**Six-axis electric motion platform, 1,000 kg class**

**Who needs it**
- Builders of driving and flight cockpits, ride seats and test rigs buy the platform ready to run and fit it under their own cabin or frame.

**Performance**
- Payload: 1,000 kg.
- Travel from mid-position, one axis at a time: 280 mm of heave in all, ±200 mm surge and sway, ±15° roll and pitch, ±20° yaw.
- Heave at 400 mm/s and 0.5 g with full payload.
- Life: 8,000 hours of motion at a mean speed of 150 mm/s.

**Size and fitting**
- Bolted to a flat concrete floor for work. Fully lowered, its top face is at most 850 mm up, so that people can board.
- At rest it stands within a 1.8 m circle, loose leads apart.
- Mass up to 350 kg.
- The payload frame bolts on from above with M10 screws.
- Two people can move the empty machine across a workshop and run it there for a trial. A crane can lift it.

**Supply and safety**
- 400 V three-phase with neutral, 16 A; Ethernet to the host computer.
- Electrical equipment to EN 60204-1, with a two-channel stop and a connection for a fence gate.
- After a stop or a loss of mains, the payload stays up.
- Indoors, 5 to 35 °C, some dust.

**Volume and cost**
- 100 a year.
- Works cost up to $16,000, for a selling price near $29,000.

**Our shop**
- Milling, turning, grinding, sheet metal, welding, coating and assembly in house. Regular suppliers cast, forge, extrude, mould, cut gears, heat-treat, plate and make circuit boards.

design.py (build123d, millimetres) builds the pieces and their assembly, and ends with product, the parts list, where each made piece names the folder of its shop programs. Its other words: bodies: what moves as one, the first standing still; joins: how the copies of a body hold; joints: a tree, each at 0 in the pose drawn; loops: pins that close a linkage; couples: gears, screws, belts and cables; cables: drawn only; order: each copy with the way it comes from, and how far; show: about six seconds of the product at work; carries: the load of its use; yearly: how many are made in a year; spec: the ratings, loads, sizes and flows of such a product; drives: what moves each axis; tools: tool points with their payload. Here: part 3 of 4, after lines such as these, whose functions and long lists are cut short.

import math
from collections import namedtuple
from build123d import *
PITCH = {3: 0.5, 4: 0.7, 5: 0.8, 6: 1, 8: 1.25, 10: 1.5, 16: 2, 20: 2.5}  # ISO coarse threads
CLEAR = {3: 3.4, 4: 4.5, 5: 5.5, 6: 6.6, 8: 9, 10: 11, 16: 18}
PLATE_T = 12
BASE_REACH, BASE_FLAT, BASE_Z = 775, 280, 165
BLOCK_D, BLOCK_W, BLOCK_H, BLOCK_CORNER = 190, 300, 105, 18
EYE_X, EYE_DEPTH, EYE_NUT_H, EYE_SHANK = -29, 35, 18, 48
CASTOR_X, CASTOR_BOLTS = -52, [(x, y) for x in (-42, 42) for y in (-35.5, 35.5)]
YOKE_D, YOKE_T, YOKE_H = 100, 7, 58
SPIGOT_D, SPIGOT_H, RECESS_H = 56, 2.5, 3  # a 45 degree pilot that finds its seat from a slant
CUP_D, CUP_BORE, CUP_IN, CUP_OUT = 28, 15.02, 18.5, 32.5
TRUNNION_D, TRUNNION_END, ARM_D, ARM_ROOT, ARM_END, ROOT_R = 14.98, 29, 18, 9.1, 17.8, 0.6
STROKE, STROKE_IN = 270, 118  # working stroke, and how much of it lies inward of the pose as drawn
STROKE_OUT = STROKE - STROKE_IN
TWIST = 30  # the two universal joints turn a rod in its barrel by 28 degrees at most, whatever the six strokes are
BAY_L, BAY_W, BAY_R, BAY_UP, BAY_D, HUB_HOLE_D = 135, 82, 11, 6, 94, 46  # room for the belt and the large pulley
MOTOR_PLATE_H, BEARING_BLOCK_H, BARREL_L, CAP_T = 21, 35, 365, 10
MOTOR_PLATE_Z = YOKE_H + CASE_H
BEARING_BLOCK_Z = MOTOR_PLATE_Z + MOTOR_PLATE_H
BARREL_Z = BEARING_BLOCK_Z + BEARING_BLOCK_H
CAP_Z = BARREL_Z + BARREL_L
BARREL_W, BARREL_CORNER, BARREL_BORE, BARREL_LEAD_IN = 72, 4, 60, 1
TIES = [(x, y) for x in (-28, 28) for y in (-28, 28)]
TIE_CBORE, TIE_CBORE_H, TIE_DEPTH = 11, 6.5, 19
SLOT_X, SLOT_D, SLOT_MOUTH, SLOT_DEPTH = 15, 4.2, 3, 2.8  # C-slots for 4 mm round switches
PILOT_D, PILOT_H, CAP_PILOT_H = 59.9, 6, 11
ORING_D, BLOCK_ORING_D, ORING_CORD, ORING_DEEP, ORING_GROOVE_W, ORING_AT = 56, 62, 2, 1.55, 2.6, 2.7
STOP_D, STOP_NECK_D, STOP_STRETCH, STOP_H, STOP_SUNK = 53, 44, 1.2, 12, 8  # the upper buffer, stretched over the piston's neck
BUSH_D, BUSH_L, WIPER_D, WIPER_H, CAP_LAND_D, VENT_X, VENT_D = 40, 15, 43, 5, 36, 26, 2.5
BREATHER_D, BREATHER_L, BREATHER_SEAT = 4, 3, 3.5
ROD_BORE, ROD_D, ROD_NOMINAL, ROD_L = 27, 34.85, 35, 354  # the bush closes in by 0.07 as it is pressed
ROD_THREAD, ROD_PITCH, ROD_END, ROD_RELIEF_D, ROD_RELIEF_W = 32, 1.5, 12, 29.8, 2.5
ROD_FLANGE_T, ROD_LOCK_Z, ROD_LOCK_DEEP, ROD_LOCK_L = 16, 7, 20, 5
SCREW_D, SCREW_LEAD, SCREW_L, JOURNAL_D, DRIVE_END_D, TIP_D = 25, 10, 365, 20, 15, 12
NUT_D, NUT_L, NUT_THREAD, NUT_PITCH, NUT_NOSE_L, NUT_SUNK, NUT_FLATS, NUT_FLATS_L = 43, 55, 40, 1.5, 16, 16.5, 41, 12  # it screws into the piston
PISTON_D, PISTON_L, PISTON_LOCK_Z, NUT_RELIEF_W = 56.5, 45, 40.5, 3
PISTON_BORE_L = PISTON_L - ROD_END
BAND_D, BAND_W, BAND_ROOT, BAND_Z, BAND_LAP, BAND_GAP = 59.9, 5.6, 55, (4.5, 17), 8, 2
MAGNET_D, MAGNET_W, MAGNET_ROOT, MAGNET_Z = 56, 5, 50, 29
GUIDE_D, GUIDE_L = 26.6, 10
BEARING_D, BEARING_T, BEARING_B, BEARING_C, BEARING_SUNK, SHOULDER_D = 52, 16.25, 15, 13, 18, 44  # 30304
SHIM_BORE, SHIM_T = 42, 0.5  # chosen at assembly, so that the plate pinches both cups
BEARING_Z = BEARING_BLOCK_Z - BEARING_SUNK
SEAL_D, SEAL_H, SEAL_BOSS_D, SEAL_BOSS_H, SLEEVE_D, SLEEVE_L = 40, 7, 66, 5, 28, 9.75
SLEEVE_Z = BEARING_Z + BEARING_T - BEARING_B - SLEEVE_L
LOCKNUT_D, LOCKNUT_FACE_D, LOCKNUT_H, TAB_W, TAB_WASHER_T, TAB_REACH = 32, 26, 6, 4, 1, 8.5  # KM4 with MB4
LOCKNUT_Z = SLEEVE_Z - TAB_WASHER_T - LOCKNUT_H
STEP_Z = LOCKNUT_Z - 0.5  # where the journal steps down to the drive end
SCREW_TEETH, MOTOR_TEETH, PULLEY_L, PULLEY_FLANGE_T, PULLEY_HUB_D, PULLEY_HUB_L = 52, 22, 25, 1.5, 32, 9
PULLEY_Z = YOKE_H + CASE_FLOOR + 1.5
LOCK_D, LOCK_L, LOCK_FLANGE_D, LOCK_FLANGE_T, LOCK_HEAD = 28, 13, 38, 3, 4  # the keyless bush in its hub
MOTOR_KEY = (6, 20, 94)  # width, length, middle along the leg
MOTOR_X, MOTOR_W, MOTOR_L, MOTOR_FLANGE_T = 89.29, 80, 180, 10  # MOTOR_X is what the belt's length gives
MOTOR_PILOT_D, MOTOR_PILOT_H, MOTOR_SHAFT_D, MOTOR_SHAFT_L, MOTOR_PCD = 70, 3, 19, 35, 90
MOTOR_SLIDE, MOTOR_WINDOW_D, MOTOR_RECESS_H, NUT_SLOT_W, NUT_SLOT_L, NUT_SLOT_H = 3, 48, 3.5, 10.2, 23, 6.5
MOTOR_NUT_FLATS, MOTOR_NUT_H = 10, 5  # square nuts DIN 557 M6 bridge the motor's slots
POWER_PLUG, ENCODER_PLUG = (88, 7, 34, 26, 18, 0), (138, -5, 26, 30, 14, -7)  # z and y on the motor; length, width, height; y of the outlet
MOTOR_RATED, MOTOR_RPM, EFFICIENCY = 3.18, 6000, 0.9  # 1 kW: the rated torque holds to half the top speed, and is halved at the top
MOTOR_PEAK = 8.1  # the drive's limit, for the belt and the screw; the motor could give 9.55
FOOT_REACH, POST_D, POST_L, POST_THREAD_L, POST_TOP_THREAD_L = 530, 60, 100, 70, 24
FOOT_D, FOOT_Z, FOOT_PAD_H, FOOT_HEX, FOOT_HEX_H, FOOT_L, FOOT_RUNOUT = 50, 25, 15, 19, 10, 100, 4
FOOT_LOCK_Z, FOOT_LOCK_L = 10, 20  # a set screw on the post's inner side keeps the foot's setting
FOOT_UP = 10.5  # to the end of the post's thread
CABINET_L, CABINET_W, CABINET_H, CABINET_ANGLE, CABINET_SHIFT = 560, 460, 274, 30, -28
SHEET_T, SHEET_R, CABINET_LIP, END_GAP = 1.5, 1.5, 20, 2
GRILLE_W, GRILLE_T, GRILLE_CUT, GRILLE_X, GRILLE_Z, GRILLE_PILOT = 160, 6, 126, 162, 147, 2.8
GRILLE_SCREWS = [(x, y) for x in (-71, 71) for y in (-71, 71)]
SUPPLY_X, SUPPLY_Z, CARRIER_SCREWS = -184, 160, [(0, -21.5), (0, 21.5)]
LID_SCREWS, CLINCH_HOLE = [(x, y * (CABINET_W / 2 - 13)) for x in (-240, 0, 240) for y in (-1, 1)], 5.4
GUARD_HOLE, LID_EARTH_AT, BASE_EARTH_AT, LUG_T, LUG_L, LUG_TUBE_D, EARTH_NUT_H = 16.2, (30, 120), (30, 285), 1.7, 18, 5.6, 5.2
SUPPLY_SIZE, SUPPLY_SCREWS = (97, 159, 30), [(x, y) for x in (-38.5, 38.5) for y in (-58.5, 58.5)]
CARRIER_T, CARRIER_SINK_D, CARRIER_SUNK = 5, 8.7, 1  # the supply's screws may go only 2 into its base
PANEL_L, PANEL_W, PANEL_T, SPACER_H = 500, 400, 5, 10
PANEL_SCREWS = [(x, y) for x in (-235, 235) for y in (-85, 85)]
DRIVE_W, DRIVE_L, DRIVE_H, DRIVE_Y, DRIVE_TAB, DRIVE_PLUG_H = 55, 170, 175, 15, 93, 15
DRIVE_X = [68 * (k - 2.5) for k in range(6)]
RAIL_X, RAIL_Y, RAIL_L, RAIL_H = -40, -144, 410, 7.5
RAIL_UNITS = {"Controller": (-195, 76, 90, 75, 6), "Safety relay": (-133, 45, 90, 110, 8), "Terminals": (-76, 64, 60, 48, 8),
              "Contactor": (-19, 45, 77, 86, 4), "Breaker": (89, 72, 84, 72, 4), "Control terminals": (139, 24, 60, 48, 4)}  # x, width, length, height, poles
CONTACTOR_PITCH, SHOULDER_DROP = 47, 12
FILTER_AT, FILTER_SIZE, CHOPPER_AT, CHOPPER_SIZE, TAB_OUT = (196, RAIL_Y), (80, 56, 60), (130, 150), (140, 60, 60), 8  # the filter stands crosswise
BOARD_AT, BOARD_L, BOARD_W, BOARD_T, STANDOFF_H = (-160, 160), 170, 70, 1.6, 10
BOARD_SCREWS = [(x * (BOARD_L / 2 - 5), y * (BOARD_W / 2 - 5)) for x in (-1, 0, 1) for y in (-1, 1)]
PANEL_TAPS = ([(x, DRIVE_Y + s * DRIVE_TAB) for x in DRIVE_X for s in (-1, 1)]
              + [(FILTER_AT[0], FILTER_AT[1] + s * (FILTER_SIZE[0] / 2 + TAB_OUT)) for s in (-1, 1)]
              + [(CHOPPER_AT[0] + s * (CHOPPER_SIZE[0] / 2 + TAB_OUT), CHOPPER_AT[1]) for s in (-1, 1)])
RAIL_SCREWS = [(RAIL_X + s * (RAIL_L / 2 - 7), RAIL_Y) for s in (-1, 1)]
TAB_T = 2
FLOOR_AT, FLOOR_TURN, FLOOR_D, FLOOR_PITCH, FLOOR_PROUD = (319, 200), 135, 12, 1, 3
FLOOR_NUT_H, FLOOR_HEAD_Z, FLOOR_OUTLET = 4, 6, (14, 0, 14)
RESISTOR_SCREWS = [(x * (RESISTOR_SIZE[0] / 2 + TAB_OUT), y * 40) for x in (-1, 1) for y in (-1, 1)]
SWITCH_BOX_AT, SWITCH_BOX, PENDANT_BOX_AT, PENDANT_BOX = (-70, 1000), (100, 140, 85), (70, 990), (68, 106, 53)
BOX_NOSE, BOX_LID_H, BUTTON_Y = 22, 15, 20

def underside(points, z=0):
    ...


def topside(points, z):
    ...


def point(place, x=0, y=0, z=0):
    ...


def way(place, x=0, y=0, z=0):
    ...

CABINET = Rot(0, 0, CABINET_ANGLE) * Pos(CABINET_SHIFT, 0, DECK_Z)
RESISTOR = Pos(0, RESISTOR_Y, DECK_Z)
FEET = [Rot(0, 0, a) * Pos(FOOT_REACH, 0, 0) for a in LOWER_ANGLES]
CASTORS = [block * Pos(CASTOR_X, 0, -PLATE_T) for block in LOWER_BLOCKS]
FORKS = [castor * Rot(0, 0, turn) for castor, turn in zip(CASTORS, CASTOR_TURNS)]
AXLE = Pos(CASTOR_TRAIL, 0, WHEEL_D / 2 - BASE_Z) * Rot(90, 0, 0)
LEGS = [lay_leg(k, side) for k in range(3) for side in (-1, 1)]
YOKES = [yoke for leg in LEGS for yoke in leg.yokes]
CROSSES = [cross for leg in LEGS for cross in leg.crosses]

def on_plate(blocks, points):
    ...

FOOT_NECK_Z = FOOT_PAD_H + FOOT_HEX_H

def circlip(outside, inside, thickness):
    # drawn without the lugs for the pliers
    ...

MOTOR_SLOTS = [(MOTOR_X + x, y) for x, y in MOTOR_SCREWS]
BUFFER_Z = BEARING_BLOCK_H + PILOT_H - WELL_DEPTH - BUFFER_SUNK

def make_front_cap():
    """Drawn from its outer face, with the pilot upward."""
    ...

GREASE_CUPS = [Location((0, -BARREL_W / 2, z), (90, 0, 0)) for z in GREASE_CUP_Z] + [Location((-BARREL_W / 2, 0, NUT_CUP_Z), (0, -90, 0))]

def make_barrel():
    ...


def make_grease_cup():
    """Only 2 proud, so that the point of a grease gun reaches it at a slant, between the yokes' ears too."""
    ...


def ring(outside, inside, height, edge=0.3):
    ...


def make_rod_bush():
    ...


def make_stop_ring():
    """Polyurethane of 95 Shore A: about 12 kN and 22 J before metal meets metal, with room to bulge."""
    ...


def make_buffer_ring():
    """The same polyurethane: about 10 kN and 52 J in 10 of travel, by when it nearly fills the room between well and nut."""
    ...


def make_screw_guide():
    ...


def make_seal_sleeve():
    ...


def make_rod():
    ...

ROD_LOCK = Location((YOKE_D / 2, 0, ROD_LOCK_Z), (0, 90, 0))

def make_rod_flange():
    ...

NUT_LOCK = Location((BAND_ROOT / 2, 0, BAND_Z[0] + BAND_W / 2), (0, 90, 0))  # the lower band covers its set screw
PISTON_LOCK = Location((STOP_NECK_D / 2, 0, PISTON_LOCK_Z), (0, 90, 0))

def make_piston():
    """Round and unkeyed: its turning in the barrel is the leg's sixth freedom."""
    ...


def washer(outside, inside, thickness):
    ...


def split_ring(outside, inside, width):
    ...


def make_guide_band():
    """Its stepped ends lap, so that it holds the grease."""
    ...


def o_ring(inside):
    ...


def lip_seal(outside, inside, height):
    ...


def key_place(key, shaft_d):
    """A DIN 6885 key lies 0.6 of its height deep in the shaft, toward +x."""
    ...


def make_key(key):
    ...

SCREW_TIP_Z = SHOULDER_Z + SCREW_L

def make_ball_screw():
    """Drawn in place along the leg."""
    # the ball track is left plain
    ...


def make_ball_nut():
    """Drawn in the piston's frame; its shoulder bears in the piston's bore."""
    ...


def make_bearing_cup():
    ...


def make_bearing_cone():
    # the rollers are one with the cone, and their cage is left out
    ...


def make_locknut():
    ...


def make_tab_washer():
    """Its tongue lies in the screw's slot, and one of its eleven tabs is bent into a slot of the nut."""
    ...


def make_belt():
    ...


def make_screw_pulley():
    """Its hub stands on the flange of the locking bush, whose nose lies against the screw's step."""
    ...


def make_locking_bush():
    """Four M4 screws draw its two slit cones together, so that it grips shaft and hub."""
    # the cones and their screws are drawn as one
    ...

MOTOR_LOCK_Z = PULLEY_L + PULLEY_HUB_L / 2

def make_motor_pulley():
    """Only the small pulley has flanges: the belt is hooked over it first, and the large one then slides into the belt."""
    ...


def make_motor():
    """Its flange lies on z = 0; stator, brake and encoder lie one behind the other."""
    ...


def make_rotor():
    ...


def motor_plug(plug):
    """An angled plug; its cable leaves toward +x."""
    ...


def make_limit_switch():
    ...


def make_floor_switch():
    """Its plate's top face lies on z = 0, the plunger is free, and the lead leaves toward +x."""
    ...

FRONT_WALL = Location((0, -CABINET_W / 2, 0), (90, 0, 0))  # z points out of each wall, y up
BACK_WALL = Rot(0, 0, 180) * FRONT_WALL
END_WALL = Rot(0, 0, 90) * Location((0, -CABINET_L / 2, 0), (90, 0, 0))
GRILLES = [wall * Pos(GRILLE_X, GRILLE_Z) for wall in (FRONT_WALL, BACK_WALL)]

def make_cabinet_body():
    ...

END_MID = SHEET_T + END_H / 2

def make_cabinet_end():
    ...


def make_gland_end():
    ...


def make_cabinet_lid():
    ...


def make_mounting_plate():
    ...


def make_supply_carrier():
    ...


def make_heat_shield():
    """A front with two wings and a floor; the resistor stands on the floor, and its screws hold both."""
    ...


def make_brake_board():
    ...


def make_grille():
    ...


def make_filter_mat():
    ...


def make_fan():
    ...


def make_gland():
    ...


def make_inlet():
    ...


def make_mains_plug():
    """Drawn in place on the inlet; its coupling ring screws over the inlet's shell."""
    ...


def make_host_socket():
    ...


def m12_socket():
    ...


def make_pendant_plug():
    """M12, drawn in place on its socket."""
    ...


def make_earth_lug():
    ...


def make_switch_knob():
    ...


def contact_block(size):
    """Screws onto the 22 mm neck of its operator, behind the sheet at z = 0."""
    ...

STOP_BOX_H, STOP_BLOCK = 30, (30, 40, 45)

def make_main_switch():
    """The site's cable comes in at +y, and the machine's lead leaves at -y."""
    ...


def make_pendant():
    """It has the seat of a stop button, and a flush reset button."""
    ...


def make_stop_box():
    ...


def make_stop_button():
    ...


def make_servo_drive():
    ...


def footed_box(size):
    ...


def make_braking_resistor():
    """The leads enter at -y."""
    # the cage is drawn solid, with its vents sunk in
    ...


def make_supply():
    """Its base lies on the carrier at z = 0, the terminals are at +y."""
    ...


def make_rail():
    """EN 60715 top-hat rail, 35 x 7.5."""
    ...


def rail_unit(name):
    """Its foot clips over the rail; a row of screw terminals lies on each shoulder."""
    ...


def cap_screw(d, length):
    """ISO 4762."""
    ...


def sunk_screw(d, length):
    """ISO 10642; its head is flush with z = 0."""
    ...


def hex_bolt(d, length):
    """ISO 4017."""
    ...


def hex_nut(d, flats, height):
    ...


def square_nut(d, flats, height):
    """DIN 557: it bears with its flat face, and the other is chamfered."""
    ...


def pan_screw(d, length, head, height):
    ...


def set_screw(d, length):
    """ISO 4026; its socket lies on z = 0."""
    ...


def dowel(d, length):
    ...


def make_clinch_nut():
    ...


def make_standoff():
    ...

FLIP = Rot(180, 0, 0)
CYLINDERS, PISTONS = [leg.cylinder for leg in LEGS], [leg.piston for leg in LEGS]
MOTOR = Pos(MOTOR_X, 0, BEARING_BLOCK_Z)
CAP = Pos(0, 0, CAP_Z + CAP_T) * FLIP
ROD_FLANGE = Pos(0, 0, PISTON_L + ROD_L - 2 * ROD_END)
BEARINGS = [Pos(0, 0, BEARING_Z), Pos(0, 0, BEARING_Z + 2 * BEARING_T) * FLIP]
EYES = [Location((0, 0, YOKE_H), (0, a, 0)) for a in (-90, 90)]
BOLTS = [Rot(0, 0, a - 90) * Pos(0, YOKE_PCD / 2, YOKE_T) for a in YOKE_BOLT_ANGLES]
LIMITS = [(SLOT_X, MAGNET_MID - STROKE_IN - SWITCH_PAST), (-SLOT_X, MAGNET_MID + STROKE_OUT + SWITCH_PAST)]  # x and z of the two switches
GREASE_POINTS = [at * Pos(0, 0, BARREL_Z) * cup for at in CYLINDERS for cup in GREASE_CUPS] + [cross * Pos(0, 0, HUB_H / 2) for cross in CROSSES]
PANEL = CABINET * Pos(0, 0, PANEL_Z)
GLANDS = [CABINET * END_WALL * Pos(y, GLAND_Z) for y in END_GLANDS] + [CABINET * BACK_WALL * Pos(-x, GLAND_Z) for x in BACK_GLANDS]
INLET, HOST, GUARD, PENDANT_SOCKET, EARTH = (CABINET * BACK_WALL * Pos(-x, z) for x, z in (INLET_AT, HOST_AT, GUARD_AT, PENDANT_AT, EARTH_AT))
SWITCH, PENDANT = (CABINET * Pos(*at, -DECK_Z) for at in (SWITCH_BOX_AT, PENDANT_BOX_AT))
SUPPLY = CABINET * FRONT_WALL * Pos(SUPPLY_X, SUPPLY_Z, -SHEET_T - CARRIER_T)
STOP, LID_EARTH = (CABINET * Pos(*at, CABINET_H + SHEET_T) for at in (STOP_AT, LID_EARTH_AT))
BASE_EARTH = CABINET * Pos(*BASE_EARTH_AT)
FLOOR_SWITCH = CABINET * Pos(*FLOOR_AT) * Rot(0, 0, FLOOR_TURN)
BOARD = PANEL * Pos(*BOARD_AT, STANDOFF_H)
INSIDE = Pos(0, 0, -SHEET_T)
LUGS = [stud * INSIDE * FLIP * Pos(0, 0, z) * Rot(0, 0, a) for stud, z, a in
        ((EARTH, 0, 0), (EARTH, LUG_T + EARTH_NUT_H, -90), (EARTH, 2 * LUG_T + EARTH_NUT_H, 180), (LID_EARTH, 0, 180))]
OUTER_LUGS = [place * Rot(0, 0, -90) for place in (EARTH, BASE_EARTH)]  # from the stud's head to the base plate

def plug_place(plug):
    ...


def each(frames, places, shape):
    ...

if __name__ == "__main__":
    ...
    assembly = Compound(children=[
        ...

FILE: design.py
        *each(CYLINDERS, underside(TIES, MOTOR_PLATE_Z + BAY_UP + TIE_CBORE_H), cap_screw(6, 60)),  # Barrel screw
        *each(CYLINDERS, Pos(0, 0, BARREL_Z), make_barrel()),  # Barrel
        *each(GREASE_POINTS, Pos(), make_grease_cup()),  # Grease cup
        *each(CYLINDERS, CAP, make_front_cap()),  # Front cap
        *each(CYLINDERS, topside(TIES, CAP_Z + CAP_T - TIE_CBORE_H), cap_screw(6, 20)),  # Cap screw
        *each(CYLINDERS, CAP * Pos(0, 0, CAP_T + CAP_PILOT_H - BUSH_L), make_rod_bush()),  # Rod bush
        *each(CYLINDERS, Pos(0, 0, CAP_Z + CAP_T - WIPER_H), lip_seal(WIPER_D + 0.2, ROD_D, WIPER_H)),  # Wiper
        *each(CYLINDERS, CAP * Pos(VENT_X, 0), dowel(BREATHER_D + 0.06, BREATHER_L)),  # Breather
        *each(CYLINDERS, Pos(0, 0, CAP_Z - ORING_AT), o_ring(ORING_D)),  # O-ring
        *each(CYLINDERS, Pos(0, 0, BARREL_Z + ORING_AT), o_ring(BLOCK_ORING_D)),  # Block O-ring
        *each(PISTONS, Pos(0, 0, PISTON_L - STOP_SUNK), make_stop_ring()),  # Stop ring
        *each(CYLINDERS, Pos(0, 0, BEARING_BLOCK_Z + BUFFER_Z), make_buffer_ring()),  # Buffer ring
        *each(CYLINDERS, Pos(0, 0, BEARING_Z - SHIM_T), washer(BEARING_D - 0.1, SHIM_BORE, SHIM_T)),  # Bearing shim
        *each(CYLINDERS, BEARINGS, make_bearing_cup()),  # Bearing cup
        *each(CYLINDERS, BEARINGS, make_bearing_cone()),  # Bearing cone
        *each(CYLINDERS, Pos(0, 0, BEARING_Z - SEAL_H - 1), lip_seal(SEAL_D + 0.2, SLEEVE_D, SEAL_H)),  # Shaft seal
        *each(CYLINDERS, Pos(0, 0, SLEEVE_Z), make_seal_sleeve()),  # Seal sleeve
        *each(CYLINDERS, Pos(0, 0, SLEEVE_Z - TAB_WASHER_T), make_tab_washer()),  # Tab washer
        *each(CYLINDERS, Pos(0, 0, LOCKNUT_Z), make_locknut()),  # Locknut
        *each(CYLINDERS, Pos(), make_ball_screw()),  # Ball screw
        *each(CYLINDERS, Pos(0, 0, SCREW_TIP_Z), make_screw_guide()),  # Screw guide
        *each(CYLINDERS, Pos(0, 0, SCREW_TIP_Z + GUIDE_L + 0.15), circlip(16, 11.5, 1)),  # Guide circlip
        *each(CYLINDERS, Pos(0, 0, PULLEY_Z), make_screw_pulley()),  # Screw pulley
        *each(CYLINDERS, Pos(0, 0, STEP_Z - LOCK_L), make_locking_bush()),  # Locking bush
        *each(CYLINDERS, Pos(MOTOR_X, 0, 0) * key_place(MOTOR_KEY, MOTOR_SHAFT_D), make_key(MOTOR_KEY)),  # Motor key
        *each(CYLINDERS, Pos(MOTOR_X, 0, PULLEY_Z), make_motor_pulley()),  # Motor pulley
        *each(CYLINDERS, Location((MOTOR_X, MOTOR_SHAFT_D / 2 + 6, PULLEY_Z + MOTOR_LOCK_Z), (-90, 0, 0)), set_screw(5, 6)),  # Pulley set screw
        *each(CYLINDERS, Pos(0, 0, PULLEY_Z + PULLEY_L / 2), make_belt()),  # Belt
        *each(CYLINDERS, MOTOR, make_motor()),  # Motor
        *each(CYLINDERS, MOTOR, make_rotor()),  # Rotor
        *each(CYLINDERS, topside(MOTOR_SLOTS, BEARING_BLOCK_Z + MOTOR_FLANGE_T), cap_screw(6, 25)),  # Motor screw
        *each(CYLINDERS, underside(MOTOR_SLOTS, MOTOR_PLATE_Z + BAY_UP + NUT_SLOT_H), square_nut(6, MOTOR_NUT_FLATS, MOTOR_NUT_H)),  # Motor nut
        *each(CYLINDERS, plug_place(POWER_PLUG), motor_plug(POWER_PLUG)),  # Power plug
        *each(CYLINDERS, plug_place(ENCODER_PLUG), motor_plug(ENCODER_PLUG)),  # Encoder plug

        *[leg.cylinder * Pos(x, -leg.side * (BARREL_W / 2 - SLOT_DEPTH), z) * Rot(0, 0, 90 + 90 * leg.side) * switch for switch in [make_limit_switch()] for leg in LEGS for x, z in LIMITS],  # Limit switch
        *each(PISTONS, Pos(), make_ball_nut()),  # Ball nut
        *each(PISTONS, NUT_LOCK * Pos(0, 0, (NUT_D - 0.02 - BAND_ROOT) / 2 + ROD_LOCK_L), set_screw(5, ROD_LOCK_L)),  # Nut screw
        *each(PISTONS, Pos(), make_piston()),  # Piston
        *each(PISTONS, [Pos(0, 0, z) for z in BAND_Z], make_guide_band()),  # Guide band
        *each(PISTONS, Pos(0, 0, MAGNET_Z), split_ring(MAGNET_D, MAGNET_ROOT, MAGNET_W)),  # Magnet ring
        *each(PISTONS, Pos(0, 0, PISTON_L - ROD_END), make_rod()),  # Rod
        *each(PISTONS, ROD_FLANGE, make_rod_flange()),  # Rod flange
        *each(PISTONS, [lock * Pos(0, 0, (ROD_THREAD - d) / 2 + ROD_LOCK_L) for lock, d in ((PISTON_LOCK, STOP_NECK_D), (ROD_FLANGE * ROD_LOCK, YOKE_D))], set_screw(5, ROD_LOCK_L)),  # Rod set screw
        CABINET * make_cabinet_body(),  # Cabinet body-1
        CABINET * Rot(0, 0, 180) * END_WALL * Pos(0, END_MID) * make_cabinet_end(),  # Cabinet end-1
        CABINET * END_WALL * Pos(0, END_MID) * make_gland_end(),  # Gland end-1
        CABINET * Pos(0, 0, CABINET_H) * make_cabinet_lid(),  # Cabinet lid-1
        *each([CABINET], underside(LID_SCREWS, CABINET_H - SHEET_T), make_clinch_nut()),  # Clinch nut
        *each([CABINET], topside(LID_SCREWS, CABINET_H + SHEET_T), pan_screw(4, 8, 8, 3.1)),  # Lid screw
        *each([CABINET], topside(PANEL_SCREWS, SHEET_T), ring(14, CLEAR[6], SPACER_H)),  # Spacer
        PANEL * Pos(0, 0, -PANEL_T) * make_mounting_plate(),  # Mounting plate-1
        *each([PANEL], topside(PANEL_SCREWS, 0), cap_screw(6, 25)),  # Cabinet screw
        *each([PANEL], [Pos(x, DRIVE_Y) for x in DRIVE_X], make_servo_drive()),  # Servo drive
        PANEL * Pos(*FILTER_AT) * Rot(0, 0, 90) * footed_box(FILTER_SIZE),  # Mains filter-1
        PANEL * Pos(*CHOPPER_AT) * footed_box(CHOPPER_SIZE),  # Braking chopper-1
        RESISTOR * make_heat_shield(),  # Heat shield-1
        RESISTOR * Pos(0, 0, SHEET_T) * make_braking_resistor(),  # Braking resistor-1
        *each([RESISTOR], topside(RESISTOR_SCREWS, SHEET_T + TAB_T), pan_screw(5, 12, 9.5, 3.7)),  # Resistor screw
        PANEL * Pos(RAIL_X, RAIL_Y) * make_rail(),  # Rail-1
        *each([PANEL], topside(PANEL_TAPS, TAB_T) + topside(RAIL_SCREWS, 1), pan_screw(4, 8, 8, 3.1)),  # Panel screw
        PANEL * Pos(RAIL_UNITS["Terminals"][0], RAIL_Y) * rail_unit("Terminals"),  # Terminals-1
        PANEL * Pos(RAIL_UNITS["Controller"][0], RAIL_Y) * rail_unit("Controller"),  # Controller-1
        PANEL * Pos(RAIL_UNITS["Safety relay"][0], RAIL_Y) * rail_unit("Safety relay"),  # Safety relay-1
        *each([PANEL], [Pos(RAIL_UNITS["Contactor"][0] + k * CONTACTOR_PITCH, RAIL_Y) for k in range(2)], rail_unit("Contactor")),  # Contactor
        PANEL * Pos(RAIL_UNITS["Breaker"][0], RAIL_Y) * rail_unit("Breaker"),  # Breaker-1
        PANEL * Pos(RAIL_UNITS["Control terminals"][0], RAIL_Y) * rail_unit("Control terminals"),  # Control terminals-1
        *each([BOARD], topside(BOARD_SCREWS, -STANDOFF_H), make_standoff()),  # Standoff
        BOARD * make_brake_board(),  # Brake board-1
        *each([BOARD], topside(BOARD_SCREWS, BOARD_T), pan_screw(3, 6, 5.6, 2.4)),  # Board screw
        SUPPLY * make_supply(),  # Supply-1
        SUPPLY * make_supply_carrier(),  # Supply carrier-1
        *each([SUPPLY], topside(SUPPLY_SCREWS, CARRIER_T - CARRIER_SUNK), sunk_screw(3, 6)),  # Supply screw
        *each([SUPPLY], topside(CARRIER_SCREWS, CARRIER_T + SHEET_T), cap_screw(4, 6)),  # Carrier screw
        CABINET * GRILLES[0] * make_grille(),  # Inlet grille-1
        CABINET * GRILLES[0] * Pos(0, 0, -16) * make_fan(),  # Fan-1
        CABINET * GRILLES[1] * make_grille(),  # Outlet grille-1
        CABINET * GRILLES[0] * make_filter_mat(),  # Inlet mat-1
        CABINET * GRILLES[1] * make_filter_mat(),  # Outlet mat-1
        *each([CABINET * grille for grille in GRILLES], topside(GRILLE_SCREWS, GRILLE_T - 3), pan_screw(3.5, 9.5, 6.6, 2.9)),  # Grille screw
        *each(GLANDS, Pos(), make_gland()),  # Gland
        *each(GLANDS + [INLET], INSIDE * FLIP, hex_nut(32, 41, 7)),  # Gland nut
        INLET * make_inlet(),  # Mains inlet-1
        HOST * make_host_socket(),  # Host socket-1
        HOST * INSIDE * FLIP * hex_nut(22, 26, 4),  # Socket nut-1
        GUARD * m12_socket(),  # Guard socket-1
        PENDANT_SOCKET * m12_socket(),  # Pendant socket-1
        *each([GUARD, PENDANT_SOCKET], INSIDE * FLIP, hex_nut(16, 19, 3)),  # Guard nut
        INLET * make_mains_plug(),  # Mains plug-1
        SWITCH * make_main_switch(),  # Main switch-1
        SWITCH * Pos(0, 0, SWITCH_BOX[2]) * make_switch_knob(),  # Main switch knob-1
        PENDANT_SOCKET * make_pendant_plug(),  # Pendant plug-1
        PENDANT * make_pendant(),  # Pendant-1
        PENDANT * Pos(0, BUTTON_Y, PENDANT_BOX[2]) * make_stop_button(),  # Pendant button-1
        EARTH * Pos(0, 0, LUG_T) * hex_bolt(6, 20),  # Earth stud-1
        LID_EARTH * hex_bolt(6, 10),  # Lid earth stud-1
        BASE_EARTH * Pos(0, 0, LUG_T) * hex_bolt(6, 10),  # Base earth screw-1
        FLOOR_SWITCH * make_floor_switch(),  # Floor switch-1
        FLOOR_SWITCH * hex_nut(FLOOR_D, 17, FLOOR_NUT_H),  # Floor nut-1
        *each(LUGS + OUTER_LUGS, Pos(), make_earth_lug()),  # Earth lug
        *each([LUGS[0], *LUGS[2:]], Pos(0, 0, LUG_T), hex_nut(6, 10, EARTH_NUT_H)),  # Earth nut
        STOP * make_stop_box(),  # Stop box-1
        STOP * Pos(0, 0, STOP_BOX_H) * make_stop_button(),  # Stop button-1
        STOP * INSIDE * contact_block(STOP_BLOCK),  # Stop contacts-1
    ])


# ---------------------------------------------------------------- pieces

def made(name, material, finish, threads=()):
    entry = {"folder": name.lower().replace(" ", "_"), "material": material, "finish": finish}
    return {name: {**entry, "threads": list(threads)} if threads else entry}


def unit(name, material, finish, grams, *threads, **more):
    entry = {"bought": name, "material": material, "finish": finish, "grams": grams, **more}
    return {**entry, "threads": list(threads)} if threads else entry


def thread(male, d, pitch, z0, z1, place=Pos()):
    return {"male": male, "d": d, "pitch": pitch, "from": tuple(point(place, z=z0)), "to": tuple(point(place, z=z1))}


ALLOY, PROFILE, TOUGH = "aluminium 6061-T6", "aluminium 6063-T6", "alloy steel 42CrMo4"
BLACK, SATIN, SILVER, CABINET_PAINT = "#26272a anodised aluminium", "#c9cac6 anodised aluminium", "aluminium", "#d9d8d2 paint"
SERVO = "AC servo motor 80 mm, 400 V 1 kW 3.3 A, 3.18 N m, 6000 rpm at most, 24 V holding brake of 5 N m, multi-turn absolute encoder"
BALL_SCREW = "ball screw and nut 25 x 10, thread 365 long, ends machined, screw-in nut 43 x 55 with M40 x 1.5 and a grease groove, 26 kN dynamic"
TAPER_BEARING = "taper roller bearing 30304, 20 x 52 x 16.25, 34 kN dynamic, matched pair"
CASTOR = "swivel castor with brake, 125 x 46 nylon, plate 114 x 100, 450 kg"
FILTER_FAN, MAIN_SWITCH = "filter fan 160 x 160, 24 V 8 W, 120 m3/h", "enclosed main switch 400 V 32 A, 4-pole with earth terminal, padlockable, two glands"
STOP_STATION, OUTLET_FILTER = "emergency stop button, 40 mm head, 2 NC, in a low yellow box", "outlet filter 160 x 160"
STOP_PENDANT = "pendant station: emergency stop button, 40 mm head, 2 NC, and reset button, 1 NO, in a yellow box with a gland"
M12_SOCKET = "M12 panel socket, 8-pole, keyed, 30 V 2 A, M16 x 1.5 neck"

PIECES = {
    **made("Base plate", ALLOY, SATIN, [thread(False, FLOOR_D, FLOOR_PITCH, 0, PLATE_T, Pos(*on_plate([CABINET], [FLOOR_AT])[0]))]),
    **made("Top plate", ALLOY, SATIN),
    **made("Lower block", ALLOY, BLACK, [thread(False, 20, PITCH[20], BLOCK_H - EYE_DEPTH, BLOCK_H, Pos(EYE_X, 0))]), **made("Upper block", ALLOY, BLACK),
    **made("Foot post", "stainless steel 303", "stainless steel", [thread(False, 16, 2, 0, POST_THREAD_L), thread(False, 16, 2, POST_L - POST_TOP_THREAD_L, POST_L)]),
    **made("Foot", TOUGH, "zinc steel", [thread(True, 16, 2, FOOT_NECK_Z + FOOT_RUNOUT, FOOT_L)]),
    **made("Front duct", PROFILE, SILVER), **made("Duct", PROFILE, SILVER), **made("Duct lid", PROFILE, SILVER),
    **made("Yoke", TOUGH, "blackened steel"),  # quenched and tempered: the peak thrust on a tilted leg puts 430 MPa into the root of an ear
    **made("Cross", "case-hardening steel 16MnCr5", "bright steel"),
    **made("Belt case", ALLOY, BLACK), **made("Motor plate", ALLOY, BLACK), **made("Bearing block", ALLOY, BLACK), **made("Front cap", ALLOY, BLACK),
    **made("Barrel", PROFILE, SILVER),
    **made("Piston", ALLOY, SILVER, [thread(False, ROD_THREAD, ROD_PITCH, PISTON_BORE_L, PISTON_L), thread(False, NUT_THREAD, NUT_PITCH, NUT_SUNK, PISTON_BORE_L - NUT_RELIEF_W)]),
    **made("Rod", "steel C45", "chrome", [thread(True, ROD_THREAD, ROD_PITCH, a, b) for a, b in ((0, ROD_END - ROD_RELIEF_W), (ROD_L - ROD_END + ROD_RELIEF_W, ROD_L))]),
    **made("Rod flange", "steel C45", "blackened steel", [thread(False, ROD_THREAD, ROD_PITCH, 0, ROD_FLANGE_T - RECESS_H)]),
    **made("Rod bush", "phosphor bronze", "bronze"), **made("Stop ring", "TPU", "#b5651d plastic"), **made("Screw guide", "acetal (POM)", "white plastic"),
    **made("Buffer ring", "TPU", "#b5651d plastic"), **made("Seal sleeve", "steel C45", "ground steel"), **made("Heat shield", "galvanised steel DX51D", "zinc steel"),
    **made("Cabinet body", "steel DC01", CABINET_PAINT), **made("Cabinet end", "steel DC01", CABINET_PAINT), **made("Gland end", "steel DC01", CABINET_PAINT),
    **made("Cabinet lid", "steel DC01", CABINET_PAINT), **made("Mounting plate", "aluminium 5052-H32", SILVER), **made("Supply carrier", "aluminium 5052-H32", SILVER),
    **made("Brake board", "FR4", "green plastic"),
    "Motor": unit(SERVO, "aluminium", "#1b1c1e paint", 2700),
    "Rotor": unit(SERVO, "steel", "bright steel", 700),
    "Power plug": unit("servo power and brake plug, 6-pole, keyed, 600 V 15 A", "PA6", "black plastic", 25),
    "Encoder plug": unit("servo encoder plug, 7-pole, keyed", "PA6", "black plastic", 15),
    "Ball screw": unit(BALL_SCREW, "bearing steel", "bright steel", 1450, thread(True, JOURNAL_D, 1, STEP_Z, SLEEVE_Z + 1)),
    "Ball nut": unit(BALL_SCREW, "bearing steel", "grey steel", 350, thread(True, NUT_THREAD, NUT_PITCH, NUT_SUNK, NUT_SUNK + NUT_NOSE_L)),
    "Bearing cup": unit(TAPER_BEARING, "bearing steel 100Cr6", "ground steel", 60),
    "Bearing cone": unit(TAPER_BEARING, "bearing steel 100Cr6", "ground steel", 110),
    "Bearing shim": unit("shim ring DIN 988 42 x 52 x 0.5", "steel", "bright steel", 2.9),
    "Locknut": unit("slotted locknut KM4, M20 x 1", "steel", "blackened steel", 20, thread(False, JOURNAL_D, 1, 0, LOCKNUT_H)),
    "Tab washer": unit("tab washer MB4, DIN 5406", "steel", "bright steel", 3.5),
    "Screw pulley": unit("timing pulley HTD 5M, 52 teeth, 20 mm belt, no flanges, dished 68, bored 28 for a locking bush", "aluminium 6061", SILVER, 175),
    "Locking bush": unit("keyless shaft clamp (taper locking bush) 15 x 28 x 16, flanged, four M4, 45 N m", "steel C45", "bright steel", 70),
    "Motor pulley": unit("timing pulley HTD 5M, 22 teeth, 20 mm belt, two flanges, bore 19, keyway", "steel", "blackened steel", 140,
                         thread(False, 5, 0.8, MOTOR_SHAFT_D / 2, PULLEY_HUB_D / 2, Location((0, 0, MOTOR_LOCK_Z), (-90, 0, 0)))),
    "Belt": unit("timing belt round-tooth 5 mm, 20 wide, endless, 370 long, 74 teeth", "rubber", "black rubber", 27, flexible=True),
    "Case plug": unit("ribbed push-in plug for a 30 mm hole", "LDPE", "black plastic", 3),
    "Motor key": unit("parallel key DIN6885 A 6 x 6 x 20, steel C45", "steel", "bright steel", 5),
    "Motor nut": unit("square nut DIN 557 M6", "steel", "zinc steel", 2.8, thread(False, 6, PITCH[6], 0, MOTOR_NUT_H)),
    "Needle cup": unit("needle bearing cup for universal joints, 15 x 28 x 14, with lip seal", "bearing steel 100Cr6", "blackened steel", 48),
    "Cup circlip": unit("bore circlip DIN 472 28 x 1.2, groove 29.4 x 1.3", "spring steel", "blackened steel", 2, flexible=True),
    "Guide circlip": unit("shaft circlip DIN 471 12 x 1, groove 11.5 x 1.1", "spring steel", "blackened steel", 0.5, flexible=True),
    "Grease cup": unit("flush grease nipple M6, DIN 3405 A", "brass", "brass", 2, thread(True, 6, 1, -5, 0)),
    "Breather": unit("sintered bronze breather plug 4 x 3", "sintered bronze", "bronze", 0.25),
    "Wiper": unit("rod wiper 35 x 43 x 5, steel case, NBR", "rubber NBR", "black rubber", 6),
    "Shaft seal": unit("rotary shaft seal 28 x 40 x 7, type A, NBR", "rubber NBR", "black rubber", 8),
    "Guide band": unit("PTFE piston guide band 60 x 55 x 5.6, split with a step cut", "PTFE", "#d9cf9a plastic", 5),
    "Magnet ring": unit("rubber-bonded piston magnet 56 x 50 x 5, split", "rubber", "dark grey plastic", 10, flexible=True),
    "Limit switch": unit("magnetic cylinder switch 24 V, 2-wire, for a 4 mm C-slot, with clamp screw", "PA6", "black plastic", 1),
    "Eye bolt": unit("eye bolt M20 x 48, 1200 kg, stainless A2", "stainless steel 304", "stainless steel", 460, thread(True, 20, 2.5, -EYE_SHANK, 0)),
    "Foot lock": unit("set screw M8 x 20 with a brass tip", "stainless steel 304", "stainless steel", 6.5, thread(True, 8, PITCH[8], -FOOT_LOCK_L, 0)),
    "Castor plate": unit(CASTOR, "steel", "zinc steel", 520), "Castor fork": unit(CASTOR, "steel", "zinc steel", 1040),
    "Castor wheel": unit(CASTOR, "PA6", "#e9e4d0 plastic", 430),
    "Servo drive": unit("servo drive 400 V 1 kW, 3.5 A, 11 A peak, EtherCAT, two-channel safe torque off, 230 V control supply, brake output, dynamic brake", "PC-ABS V0", "dark grey plastic", 1300),
    "Controller": unit("motion controller 24 V 6 W, EtherCAT master, Ethernet host port, stop input, rail clip", "PC-ABS V0", "dark grey plastic", 350),
    "Safety relay": unit("safety relay 24 V, two channels, monitored manual reset, feedback loop, 1 NO at once and 3 NO after 0.3 s, 6 A, rail clip", "PC-ABS V0", "yellow plastic", 320),
    "Contactor": unit("contactor 400 V 25 A, 3-pole, 24 V coil, mirror contact, rail clip", "PA6-GF30 V0", "light grey plastic", 480),
    "Breaker": unit("circuit breaker 400 V 16 A, 3-pole with switched neutral (3P+N), curve C, rail clip", "PA6-GF30 V0", "white plastic", 450),
    "Control terminals": unit("terminal block 230 V: live with a 4 A fuse, neutral and earth, three ways each, rail clip", "PA6 V0", "grey plastic", 60),
    "Terminals": unit("distribution terminal block 500 V 32 A, three phases and earth, eight ways each, rail clip", "PA6 V0", "grey plastic", 120),
    "Rail": unit("top-hat rail EN 60715, 35 x 7.5, 410 long", "steel", "zinc steel", 135),
    "Mains filter": unit("mains filter 400 V 20 A, three phases and neutral", "steel", "zinc steel", 750),
    "Braking chopper": unit("braking chopper for a 560 V bus, on at 750 V, 40 A peak, fault contact", "aluminium", SILVER, 650),
    "Braking resistor": unit("braking resistor 22 ohm 1500 W, 26 kW for 1 s, with thermal switch, in a vented steel cage", "steel", "zinc steel", 3900),
    "Supply": unit("caged switch-mode supply 230 V to 24 V 150 W, 6.5 A, fused, four M3 in its base", "aluminium", SILVER, 480, *[thread(False, 3, 0.5, 0, -4, Pos(*at)) for at in SUPPLY_SCREWS]),
    "Inlet grille": unit(FILTER_FAN, "ABS V0", "#cfcfcc plastic", 170), "Fan": unit(FILTER_FAN, "PBT-GF30 V0", "black plastic", 260),
    "Outlet grille": unit(OUTLET_FILTER, "ABS V0", "#cfcfcc plastic", 170),
    "Inlet mat": unit(FILTER_FAN, "foam", "white plastic", 4), "Outlet mat": unit(OUTLET_FILTER, "foam", "white plastic", 4),
    "Gland": unit("cable gland M32 x 1.5 with a four-hole seal, nylon, IP68", "PA6", "black plastic", 32, thread(True, 32, 1.5, -10, 0)),
    "Duct grommet": unit("split cable grommet for a 40 x 30 duct, 18 bore, EPDM, self-adhesive", "rubber EPDM", "grey rubber", 7),
    "Notch trim": unit("rubber edge trim for 1.5 sheet, self-adhesive, 115 long", "rubber EPDM", "black rubber", 2),
    "Wrap clip": unit("rubber-lined P-clip DIN 3016, 18 x 12, for M5", "steel", "black rubber", 9),
    "Duct washer": unit("serrated lock washer DIN 6798 A 5.3", "spring steel", "zinc steel", 0.3),
    "Gland nut": unit("hex lock nut M32x1.5, nylon", "PA6", "black plastic", 6, thread(False, 32, 1.5, 0, 7)),
    "Mains inlet": unit("circular panel plug, 5-pole, keyed, 400 V 25 A", "aluminium", "dark grey paint", 90, thread(True, 32, 1.5, -14, 0), thread(True, 36, 1.5, 6, 24)),
    "Mains plug": unit("circular cable socket, 5-pole, keyed, 400 V 25 A, with coupling ring and cord grip", "PA6 V0", "dark grey plastic", 110, thread(False, 36, 1.5, 10, 24)),
    "Host socket": unit("RJ45 panel coupler, 22 mm", "PA6", "black plastic", 20, thread(True, 22, 1, -20, 0)),
    "Socket nut": unit("hex lock nut M22x1", "PA6", "black plastic", 2, thread(False, 22, 1, 0, 4)),
    **{name: unit(M12_SOCKET, "brass", "nickel", 20, thread(True, 16, 1.5, -10, 0), thread(False, 12, 1, 4, 13)) for name in ("Guard socket", "Pendant socket")},
    "Pendant plug": unit("M12 cable plug, 8-pole, keyed, 30 V 2 A, straight", "TPU", "black plastic", 15, thread(True, 12, 1, 5, 13)),
    "Pendant": unit(STOP_PENDANT, "PC", "#f2c21a plastic", 220), "Pendant button": unit(STOP_PENDANT, "PC", "#c0281e plastic", 15),
    "Guard nut": unit("hex lock nut M16x1.5", "brass", "nickel", 3, thread(False, 16, 1.5, 0, 3)),
    "Earth lug": unit("ring terminal 6 mm2, M6, tinned copper, crimped", "copper", "tin", 3),
    "Floor switch": unit("plunger switch M12 x 1, 1 NO, 24 V, sealed, with a 1 m lead from its side", "brass", "nickel", 40,
                         thread(True, FLOOR_D, FLOOR_PITCH, 1 - PLATE_T, FLOOR_HEAD_Z)),
    "Floor nut": unit("hex lock nut M12x1", "brass", "nickel", 4.6, thread(False, FLOOR_D, FLOOR_PITCH, 0, FLOOR_NUT_H)),
    "Main switch knob": unit(MAIN_SWITCH, "PA6 V0", "red plastic", 45, thread(True, 22, 1, -12, 0)),
    "Main switch": unit(MAIN_SWITCH, "PC V0", "light grey plastic", 520, thread(False, 22, 1, SWITCH_BOX[2], SWITCH_BOX[2] - 12)),
    "Stop box": unit(STOP_STATION, "PC", "#f2c21a plastic", 70, thread(True, 22, 1, -12, 0)), "Stop button": unit(STOP_STATION, "PC", "#c0281e plastic", 15),
    "Stop contacts": unit(STOP_STATION, "PA6 V0", "dark grey plastic", 40, thread(False, 22, 1, 0, -12)),
    "Spacer": unit("aluminium spacer 14 x 6.6 x 10", "aluminium", SILVER, 3),
    "Standoff": unit("male-female hexagon standoff M3 x 10 + 5, brass", "brass", "brass", 2, thread(True, 3, 0.5, -5, 0), thread(False, 3, 0.5, STANDOFF_H, STANDOFF_H - 7)),
    **{name: {"bought": size} for name, size in {
        "Block screw": "ISO4762 M8x25", "Block dowel": "ISO2338 10x24", "Eye nut": "ISO4032 M20", "Castor screw": "ISO4026 M10x25", "Castor nut": "ISO4032 M10", "Duct screw": "ISO7045 M5x10",
        "Yoke bolt": "ISO4762 M8x20", "Case screw": "ISO4762 M5x40", "Case dowel": "ISO2338 6x16", "Barrel screw": "ISO4762 M6x60", "Cap screw": "ISO4762 M6x20",
        "O-ring": "ORING 56x2", "Block O-ring": "ORING 62x2", "Pulley set screw": "ISO4026 M5x6", "Motor screw": "ISO4762 M6x25", "Nut screw": "ISO4026 M5x5",
        "Rod set screw": "ISO4026 M5x5", "Clinch nut": "CLINCH M4", "Lid screw": "ISO7045 M4x8", "Cabinet screw": "ISO4762 M6x25", "Panel screw": "ISO7045 M4x8",
        "Board screw": "ISO7045 M3x6", "Supply screw": "ISO10642 M3x6", "Carrier screw": "ISO4762 M4x6", "Grille screw": "TAPPING 3.5x9.5",
        "Earth stud": "ISO4017 M6x20", "Lid earth stud": "ISO4017 M6x10", "Base earth screw": "ISO4017 M6x10", "Earth nut": "ISO4032 M6",
        "Post screw": "ISO4762 M16x30", "Clip screw": "ISO7045 M5x12", "Resistor screw": "ISO7045 M5x12"}.items()},
}


# ---------------------------------------------------------------- bodies, joins and joints

def copies(piece, count, k=0):
    """The names of the k-th set of count copies."""
    return [f"{piece}-{count * k + n + 1}" for n in range(count)]


def sets(k, counts):
    return [name for piece, count in counts.items() for name in copies(piece, count, k)]


def cross_set(j):
    return [f"Cross-{j + 1}", f"Grease cup-{len(LEGS) * len(GREASE_CUPS) + j + 1}"]


def yoke_set(k):
    return sets(k, {"Yoke": 1, "Yoke bolt": 6, "Needle cup": 2, "Cup circlip": 2})


ON_CYLINDER = {"Belt case": 1, "Case screw": 6, "Case dowel": 2, "Motor plate": 1, "Bearing block": 1, "Barrel screw": 4, "Barrel": 1, "Grease cup": 3, "Front cap": 1,
               "Cap screw": 4, "Rod bush": 1, "Wiper": 1, "O-ring": 1, "Block O-ring": 1, "Bearing cup": 2, "Bearing shim": 1, "Shaft seal": 1, "Breather": 1, "Belt": 1, "Motor": 1, "Motor screw": 4,
               "Motor nut": 4, "Power plug": 1, "Encoder plug": 1, "Limit switch": 2, "Case plug": 1, "Wrap clip": 1, "Clip screw": 1, "Buffer ring": 1}
ON_SCREW = {"Ball screw": 1, "Bearing cone": 2, "Seal sleeve": 1, "Tab washer": 1, "Locknut": 1, "Screw guide": 1, "Guide circlip": 1, "Locking bush": 1, "Screw pulley": 1}
ON_ROTOR = {"Rotor": 1, "Motor key": 1, "Motor pulley": 1, "Pulley set screw": 1}
ON_ROD = {"Rod": 1, "Rod flange": 1, "Rod set screw": 2, "Piston": 1, "Ball nut": 1, "Nut screw": 1, "Guide band": 2, "Magnet ring": 1, "Stop ring": 1}
BELT_RATIO = SCREW_TEETH / MOTOR_TEETH
THRUST = 2 * math.pi * BELT_RATIO * EFFICIENCY * 1000 / SCREW_LEAD  # newtons on the rod for 1 N m of the motor

BODIES = {"base": ["Base plate-1"],
          "platform": ["Top plate-1", *copies("Upper block", 3), *copies("Block screw", 12, 1), *copies("Block dowel", 6, 1), *[n for k in range(6) for n in yoke_set(4 * k + 3)]]}
JOINS, JOINTS, LOOPS, COUPLES, DRIVES = [], [], [], [], []


def hinge(name, on, moves, place, axis, **more):
    return {"name": name, "type": "hinge", "on": on, "moves": moves, "at": tuple(place.position), "axis": tuple(way(place, *axis)), **more}


# From straight, a joint bends 64 degrees about one pin and 38 about both. With the six legs at the ends of their buffers, in any of the 64 ways,
# an upper joint needs 60 about one pin or 35 about both, and a lower one less: the yokes are free for every mix of strokes.
LOWER_SWING, UPPER_SWING = [-40, 40], [-52, 52]  # from the pose as drawn, which is bent by 7
for k, leg in enumerate(LEGS):
    n = k + 1
    BODIES.update({f"lower cross {n}": cross_set(2 * k), f"cylinder {n}": sets(k, ON_CYLINDER) + yoke_set(4 * k + 1), f"screw {n}": sets(k, ON_SCREW),
                   f"rotor {n}": sets(k, ON_ROTOR), f"rod {n}": sets(k, ON_ROD) + yoke_set(4 * k + 2), f"upper cross {n}": cross_set(2 * k + 1)})
    JOINTS += [hinge(f"lower lean {n}", "base", f"lower cross {n}", leg.crosses[0], (1, 0, 0), range=LOWER_SWING),
               hinge(f"lower sway {n}", f"lower cross {n}", f"cylinder {n}", leg.crosses[0], (0, 1, 0), range=LOWER_SWING),
               {**hinge(f"leg {n}", f"cylinder {n}", f"rod {n}", leg.piston, (0, 0, 1)), "type": "turn-slide", "range": {"slide": [-STROKE_IN, STROKE_OUT], "turn": [-TWIST, TWIST]}},
               hinge(f"upper lean {n}", f"rod {n}", f"upper cross {n}", leg.crosses[1], (1, 0, 0), range=UPPER_SWING),
               hinge(f"screw {n}", f"cylinder {n}", f"screw {n}", leg.cylinder * BEARINGS[0], (0, 0, 1)),
               hinge(f"motor {n}", f"cylinder {n}", f"rotor {n}", leg.cylinder * MOTOR, (0, 0, 1))]
    last = hinge(f"upper sway {n}", f"upper cross {n}", "platform", leg.crosses[1], (0, 1, 0), range=UPPER_SWING)
    if k == 0:
        JOINTS.append(last)
    else:  # each of the two trunnions closes the loop in its cup
        LOOPS += [{"between": [last["on"], "platform"], "at": tuple(point(leg.crosses[1], y=s * (CUP_IN + TRUNNION_END) / 2)), "axis": last["axis"]} for s in (-1, 1)]
    # the rod's twist also turns the nut, by up to 0.8 of stroke, which the controller allows for
    COUPLES += [{"follows": f"screw {n}", "drive": f"leg {n}.slide", "ratio": -360 / SCREW_LEAD, "between": [f"Ball screw-{n}", f"Ball nut-{n}"], "unit": True},
                {"follows": f"motor {n}", "drive": f"screw {n}", "ratio": BELT_RATIO, "between": [f"Motor pulley-{n}", f"Screw pulley-{n}"], "belt": f"Belt-{n}"}]
    DRIVES.append({"joint": f"leg {n}.slide", "by": [f"Motor-{n}", f"Rotor-{n}"], "rated": round(MOTOR_RATED * THRUST), "peak": round(MOTOR_PEAK * THRUST),
                   "speed": round(MOTOR_RPM / 60 / BELT_RATIO * SCREW_LEAD), "brake": True})
    JOINS += [[f"Rod bush-{n}", f"Front cap-{n}", "press"], [f"Wiper-{n}", f"Front cap-{n}", "press"], [f"Shaft seal-{n}", f"Motor plate-{n}", "press"],
              [f"Buffer ring-{n}", f"Bearing block-{n}", "press"], [f"Stop ring-{n}", f"Piston-{n}", "press"], [f"Breather-{n}", f"Front cap-{n}", "press"], [f"Case plug-{n}", f"Belt case-{n}", "press"],
              [f"Locking bush-{n}", f"Ball screw-{n}", "clamp"], [f"Locking bush-{n}", f"Screw pulley-{n}", "clamp"],
              [f"Power plug-{n}", f"Motor-{n}", "press"], [f"Encoder plug-{n}", f"Motor-{n}", "press"],  # pushed on, and kept by their own captive screws
              *[[band, f"Piston-{n}", "snap"] for band in copies("Guide band", 2, k)],
              *[[pin, f"Belt case-{n}", "press"] for pin in copies("Case dowel", 2, k)], *[[switch, f"Barrel-{n}", "clamp"] for switch in copies("Limit switch", 2, k)]]

for k in range(3):
    n = k + 1
    BODIES.update({f"castor {n}": [f"Castor fork-{n}"], f"wheel {n}": [f"Castor wheel-{n}"], f"foot {n}": [f"Foot-{n}"]})
    JOINTS += [hinge(f"swivel {n}", "base", f"castor {n}", FORKS[k], (0, 0, 1)), hinge(f"wheel {n}", f"castor {n}", f"wheel {n}", FORKS[k] * AXLE, (0, 0, 1)),
               # the range ends on the floor, but a foot goes 15 further to lift the castors clear, and in the end screws out
               {**hinge(f"foot {n}", "base", f"foot {n}", FEET[k] * Pos(0, 0, BASE_Z - POST_L), (0, 0, 1), range=[360 * z / PITCH[16] for z in (-FOOT_Z, FOOT_UP)]),
                "type": "screw", "pitch": PITCH[16], "holds_by": [f"Foot lock-{n}", f"Foot-{n}"]}]

CHANNELS = ["Front duct-1", *copies("Duct", 2)]
RAIL_COPIES = ["Terminals-1", "Controller-1", "Safety relay-1", "Contactor-1", "Contactor-2", "Breaker-1", "Control terminals-1"]
JOINS += [*[[cup, f"Yoke-{k + 1}", "press"] for k in range(len(YOKES)) for cup in copies("Needle cup", 2, k)],
          *[[pin, plate, "press"] for k, plate in enumerate(("Base plate-1", "Top plate-1")) for pin in copies("Block dowel", 6, k)],
          *[[lid, channel, "snap"] for lid, channel in zip(copies("Duct lid", 3), CHANNELS)],
          *[[grommet, channel, "glue"] for k, channel in enumerate(CHANNELS) for grommet in copies("Duct grommet", 2, k)],
          *[[trim, channel, "glue"] for trim, channel in zip(copies("Notch trim", 3), CHANNELS)],
          ["Cabinet end-1", "Cabinet body-1", "weld"], ["Gland end-1", "Cabinet body-1", "weld"],  # spot welds
          *[[nut, "Cabinet body-1", "press"] for nut in copies("Clinch nut", 6)], *[[name, "Rail-1", "snap"] for name in RAIL_COPIES]]


# ---------------------------------------------------------------- order of assembly
# Every screw of the legs, blocks and castors goes in with threadlocker. Ball nut, piston and rod are drawn together to 70 N m between
# the flats of nut and rod, and the rod flange by a pin spanner in its bolt holes. A key in the screw's end holds it against the locknut.
# With the platform propped, the six case screws open a leg for a new belt or motor, while both its joints stay bolted on;
# the screw pulley comes off before the belt.

def put(names, place=Pos(), toward=(0, 0, 1), travel=40, **more):
    return {"put": [names] if isinstance(names, str) else names, "from": tuple(way(place, *toward)), "travel": travel, **more}


def first(*names):
    return {"put": list(names)}


def laid(names, how="opened"):
    return {"put": [names] if isinstance(names, str) else names, "in_place": how}


BELOW = (0, 0, -1)


def joint_steps(j):
    """Each yoke is tilted over two arms of the cross; the cups then centre it."""
    cross, grease_cup = cross_set(j)
    steps = [first(cross), put(grease_cup, CROSSES[j], travel=15)]
    for y in (2 * j, 2 * j + 1):
        place = YOKES[y]
        steps.append({"put": [f"Yoke-{y + 1}"], "turn": {"at": tuple(point(place, 17, 0, 35)), "axis": tuple(way(place, y=1)), "angle": -25},
                      "path": [tuple(way(place, *move)) for move in ((15.5, 0, -5), (6.5, 0, 0), (35, 0, -72))]})
    for y in (2 * j, 2 * j + 1):
        for cup, clip, eye in zip(copies("Needle cup", 2, y), copies("Cup circlip", 2, y), EYES):
            steps += [put(cup, YOKES[y] * eye, travel=30), put(clip, YOKES[y] * eye, travel=15)]
    return {"group": f"joint {j + 1}", "steps": steps}


def bolt_steps(y):
    """The screws are set in from the side. A straight key comes down past the ears, with 85 of room under the other flange, and more as the joint is swung."""
    return [{"put": [name], "path": [tuple(way(YOKES[y], z=20.2)), tuple(way(YOKES[y] * bolt, y=30))]} for name, bolt in zip(copies("Yoke bolt", 6, y), BOLTS)]

def leg_steps(k):
    n, leg = k + 1, LEGS[k]
    at, two = leg.cylinder, lambda piece: copies(piece, 2, k)
    four = lambda piece: copies(piece, 4, k)
    drive = [first(f"Ball screw-{n}", f"Ball nut-{n}"), put(f"Screw guide-{n}", at, travel=20), put(f"Guide circlip-{n}", at, travel=10),
             put(f"Piston-{n}", at, travel=220), put(f"Rod-{n}", at, travel=190),
             put([f"Nut screw-{n}", two("Rod set screw")[0]], leg.piston, (1, 0, 0), 25), put(f"Stop ring-{n}", at, travel=ROD_L),
             put(two("Guide band")[1], at, BELOW, 260), put(two("Guide band")[0], at, BELOW, 250), laid(f"Magnet ring-{n}"),
             {"group": f"bearing block {n}", "steps": [first(f"Bearing block-{n}"), put(f"Buffer ring-{n}", at, travel=30), laid(f"Block O-ring-{n}"),
                                                       put([two("Bearing cup")[1], two("Bearing cone")[1]], at, BELOW, 35),
                                                       put([two("Bearing cup")[0], two("Bearing cone")[0]], at, BELOW, 20)]},
             put(f"@bearing block {n}", at, BELOW, 105), put(f"Barrel-{n}", at, travel=540),
             {"group": f"motor plate {n}", "steps": [first(f"Motor plate-{n}"), put(f"Shaft seal-{n}", at, travel=30), put(f"Bearing shim-{n}", at, travel=25)]},
             put(f"@motor plate {n}", at, BELOW, 55), put(four("Barrel screw"), at, BELOW, 105), put(f"Seal sleeve-{n}", at, BELOW, 40),
             put(f"Tab washer-{n}", at, BELOW, 30), put(f"Locknut-{n}", at, BELOW, 30),
             {"group": f"motor {n}", "steps": [first(f"Motor-{n}", f"Rotor-{n}"), put(f"Motor key-{n}", at, (1, 0, 0), 10), put(f"Motor pulley-{n}", at, BELOW, 35),
                                               put(f"Pulley set screw-{n}", at, (0, 1, 0), 40)]},
             put(f"@motor {n}", at, travel=50), put(four("Motor nut"), at, BELOW, 40), put(four("Motor screw"), at, travel=200),
             laid(f"Belt-{n}", "wound"),  # hooked on with the motor pushed in, and tensioned in the slots once the screw pulley is locked
             put(f"Screw pulley-{n}", at, BELOW, 40), put(f"Locking bush-{n}", at, BELOW, 30),
             {"group": f"case {n}", "steps": [first(f"Belt case-{n}"), put(two("Case dowel"), at, travel=20), put(f"Case plug-{n}", at, BELOW, 15)]},
             put(f"@case {n}", at, BELOW, 50), put(copies("Case screw", 6, k), at, BELOW, 50),
             put(copies("Grease cup", 3, k)[:2], at, (0, -1, 0), 15), put(copies("Grease cup", 3, k)[2], at, (-1, 0, 0), 15),
             put(two("Limit switch"), at, travel=340), put(f"Wrap clip-{n}", at, travel=30), put(f"Clip screw-{n}", at, travel=40),
             {"group": f"cap {n}", "steps": [first(f"Front cap-{n}"), put(f"Rod bush-{n}", at, BELOW, 25),
                                             put([f"Wiper-{n}", f"Breather-{n}"], at, travel=10), laid(f"O-ring-{n}")]},
             put(f"@cap {n}", at, travel=190), put(four("Cap screw"), at, travel=30), put(f"Rod flange-{n}", at, travel=20),
             put(two("Rod set screw")[1], leg.piston, (1, 0, 0), 40),
             joint_steps(2 * k), put(f"@joint {2 * k + 1}", at, BELOW, 20), *bolt_steps(4 * k + 1),
             joint_steps(2 * k + 1), put(f"@joint {2 * k + 2}", at, travel=20), *bolt_steps(4 * k + 2)]
    return [{"group": f"leg {n}", "steps": drive}, put(f"@leg {n}", leg.yokes[0], travel=30), *bolt_steps(4 * k),
            put([f"Power plug-{n}", f"Encoder plug-{n}"], at, (1, 0, 0), 20)]


def block_steps(name, k, toward):
    return [put(name, toward=toward, travel=20), put(copies("Block screw", 4, k), toward=toward, travel=120)]


def let_down(names, place, away):
    """Let down into the open cabinet, then moved along the place's z."""
    return {"put": names, "path": [tuple(way(place, z=-away)), (0, 0, CABINET_H)]}


def cabinet_steps():
    back, front, end = (CABINET * wall for wall in (BACK_WALL, FRONT_WALL, END_WALL))
    shell = [first("Cabinet body-1"), *[{"put": [name], "path": [(0, 0, -10), tuple(way(CABINET, y=-y / 4)), (0, 0, 30)]}
                                        for name, (_, y) in zip(copies("Clinch nut", 6), LID_SCREWS)],
             put("Cabinet end-1", CABINET, (-1, 0, 0), 30), put("Gland end-1", end, travel=30)]
    return [{"group": "cabinet", "steps": shell}, put("@cabinet"), put(copies("Spacer", 4), travel=300), put("Mounting plate-1", travel=300), put(copies("Cabinet screw", 4), travel=300),
            put(copies("Gland", 4), end, travel=20), let_down(copies("Gland nut", 4), end, 30),
            put(["Gland-5", "Gland-6", "Gland-7", "Mains inlet-1", "Host socket-1", "Guard socket-1", "Pendant socket-1", "Earth lug-5"], back, travel=30),
            put("Earth stud-1", back, travel=30), put("Earth lug-6", travel=20), put("Base earth screw-1", travel=20),
            *[let_down([name], back, 25) for name in (*copies("Gland nut", 4, 1), "Socket nut-1", *copies("Guard nut", 2))],
            *[let_down([name], back, 25) for name in ("Earth lug-1", "Earth nut-1", "Earth lug-2", "Earth lug-3", "Earth nut-2")],
            put([*copies("Servo drive", 6), "Mains filter-1", "Braking chopper-1", "Rail-1", *copies("Standoff", 6)], travel=300),
            put(copies("Panel screw", len(PANEL_TAPS) + 2), travel=300),
            {"group": "supply", "steps": [first("Supply-1"), put("Supply carrier-1", front, travel=10), put(copies("Supply screw", 4), front, travel=15)]},
            let_down(["@supply"], front, 25), put(copies("Carrier screw", 2), front, travel=15),
            put(RAIL_COPIES, travel=300), put("Brake board-1", travel=300), put(copies("Board screw", 6), travel=300),
            put(["Inlet grille-1", "Inlet mat-1", "Fan-1"], front, travel=70), put(copies("Grille screw", 4), front, travel=15),
            put(["Outlet grille-1", "Outlet mat-1"], back, travel=30), put(copies("Grille screw", 4, 1), back, travel=15),
            {"group": "resistor", "steps": [first("Heat shield-1"), put("Braking resistor-1", toward=(0, 1, 0), travel=150)]},
            put("@resistor", travel=50), put(copies("Resistor screw", 4), travel=130)]


def castor_steps(k):
    """The screws are headless studs: with the castor off, they come out downward and leave the plate's underside flat."""
    return [put([f"Castor {part}-{k + 1}" for part in ("plate", "fork", "wheel")], toward=BELOW, travel=20),
            *[put(name, CASTORS[k], (x, y, 0), 60) for name, (x, y) in zip(copies("Castor nut", 4, k), CASTOR_BOLTS)], put(copies("Castor screw", 4, k), travel=30)]
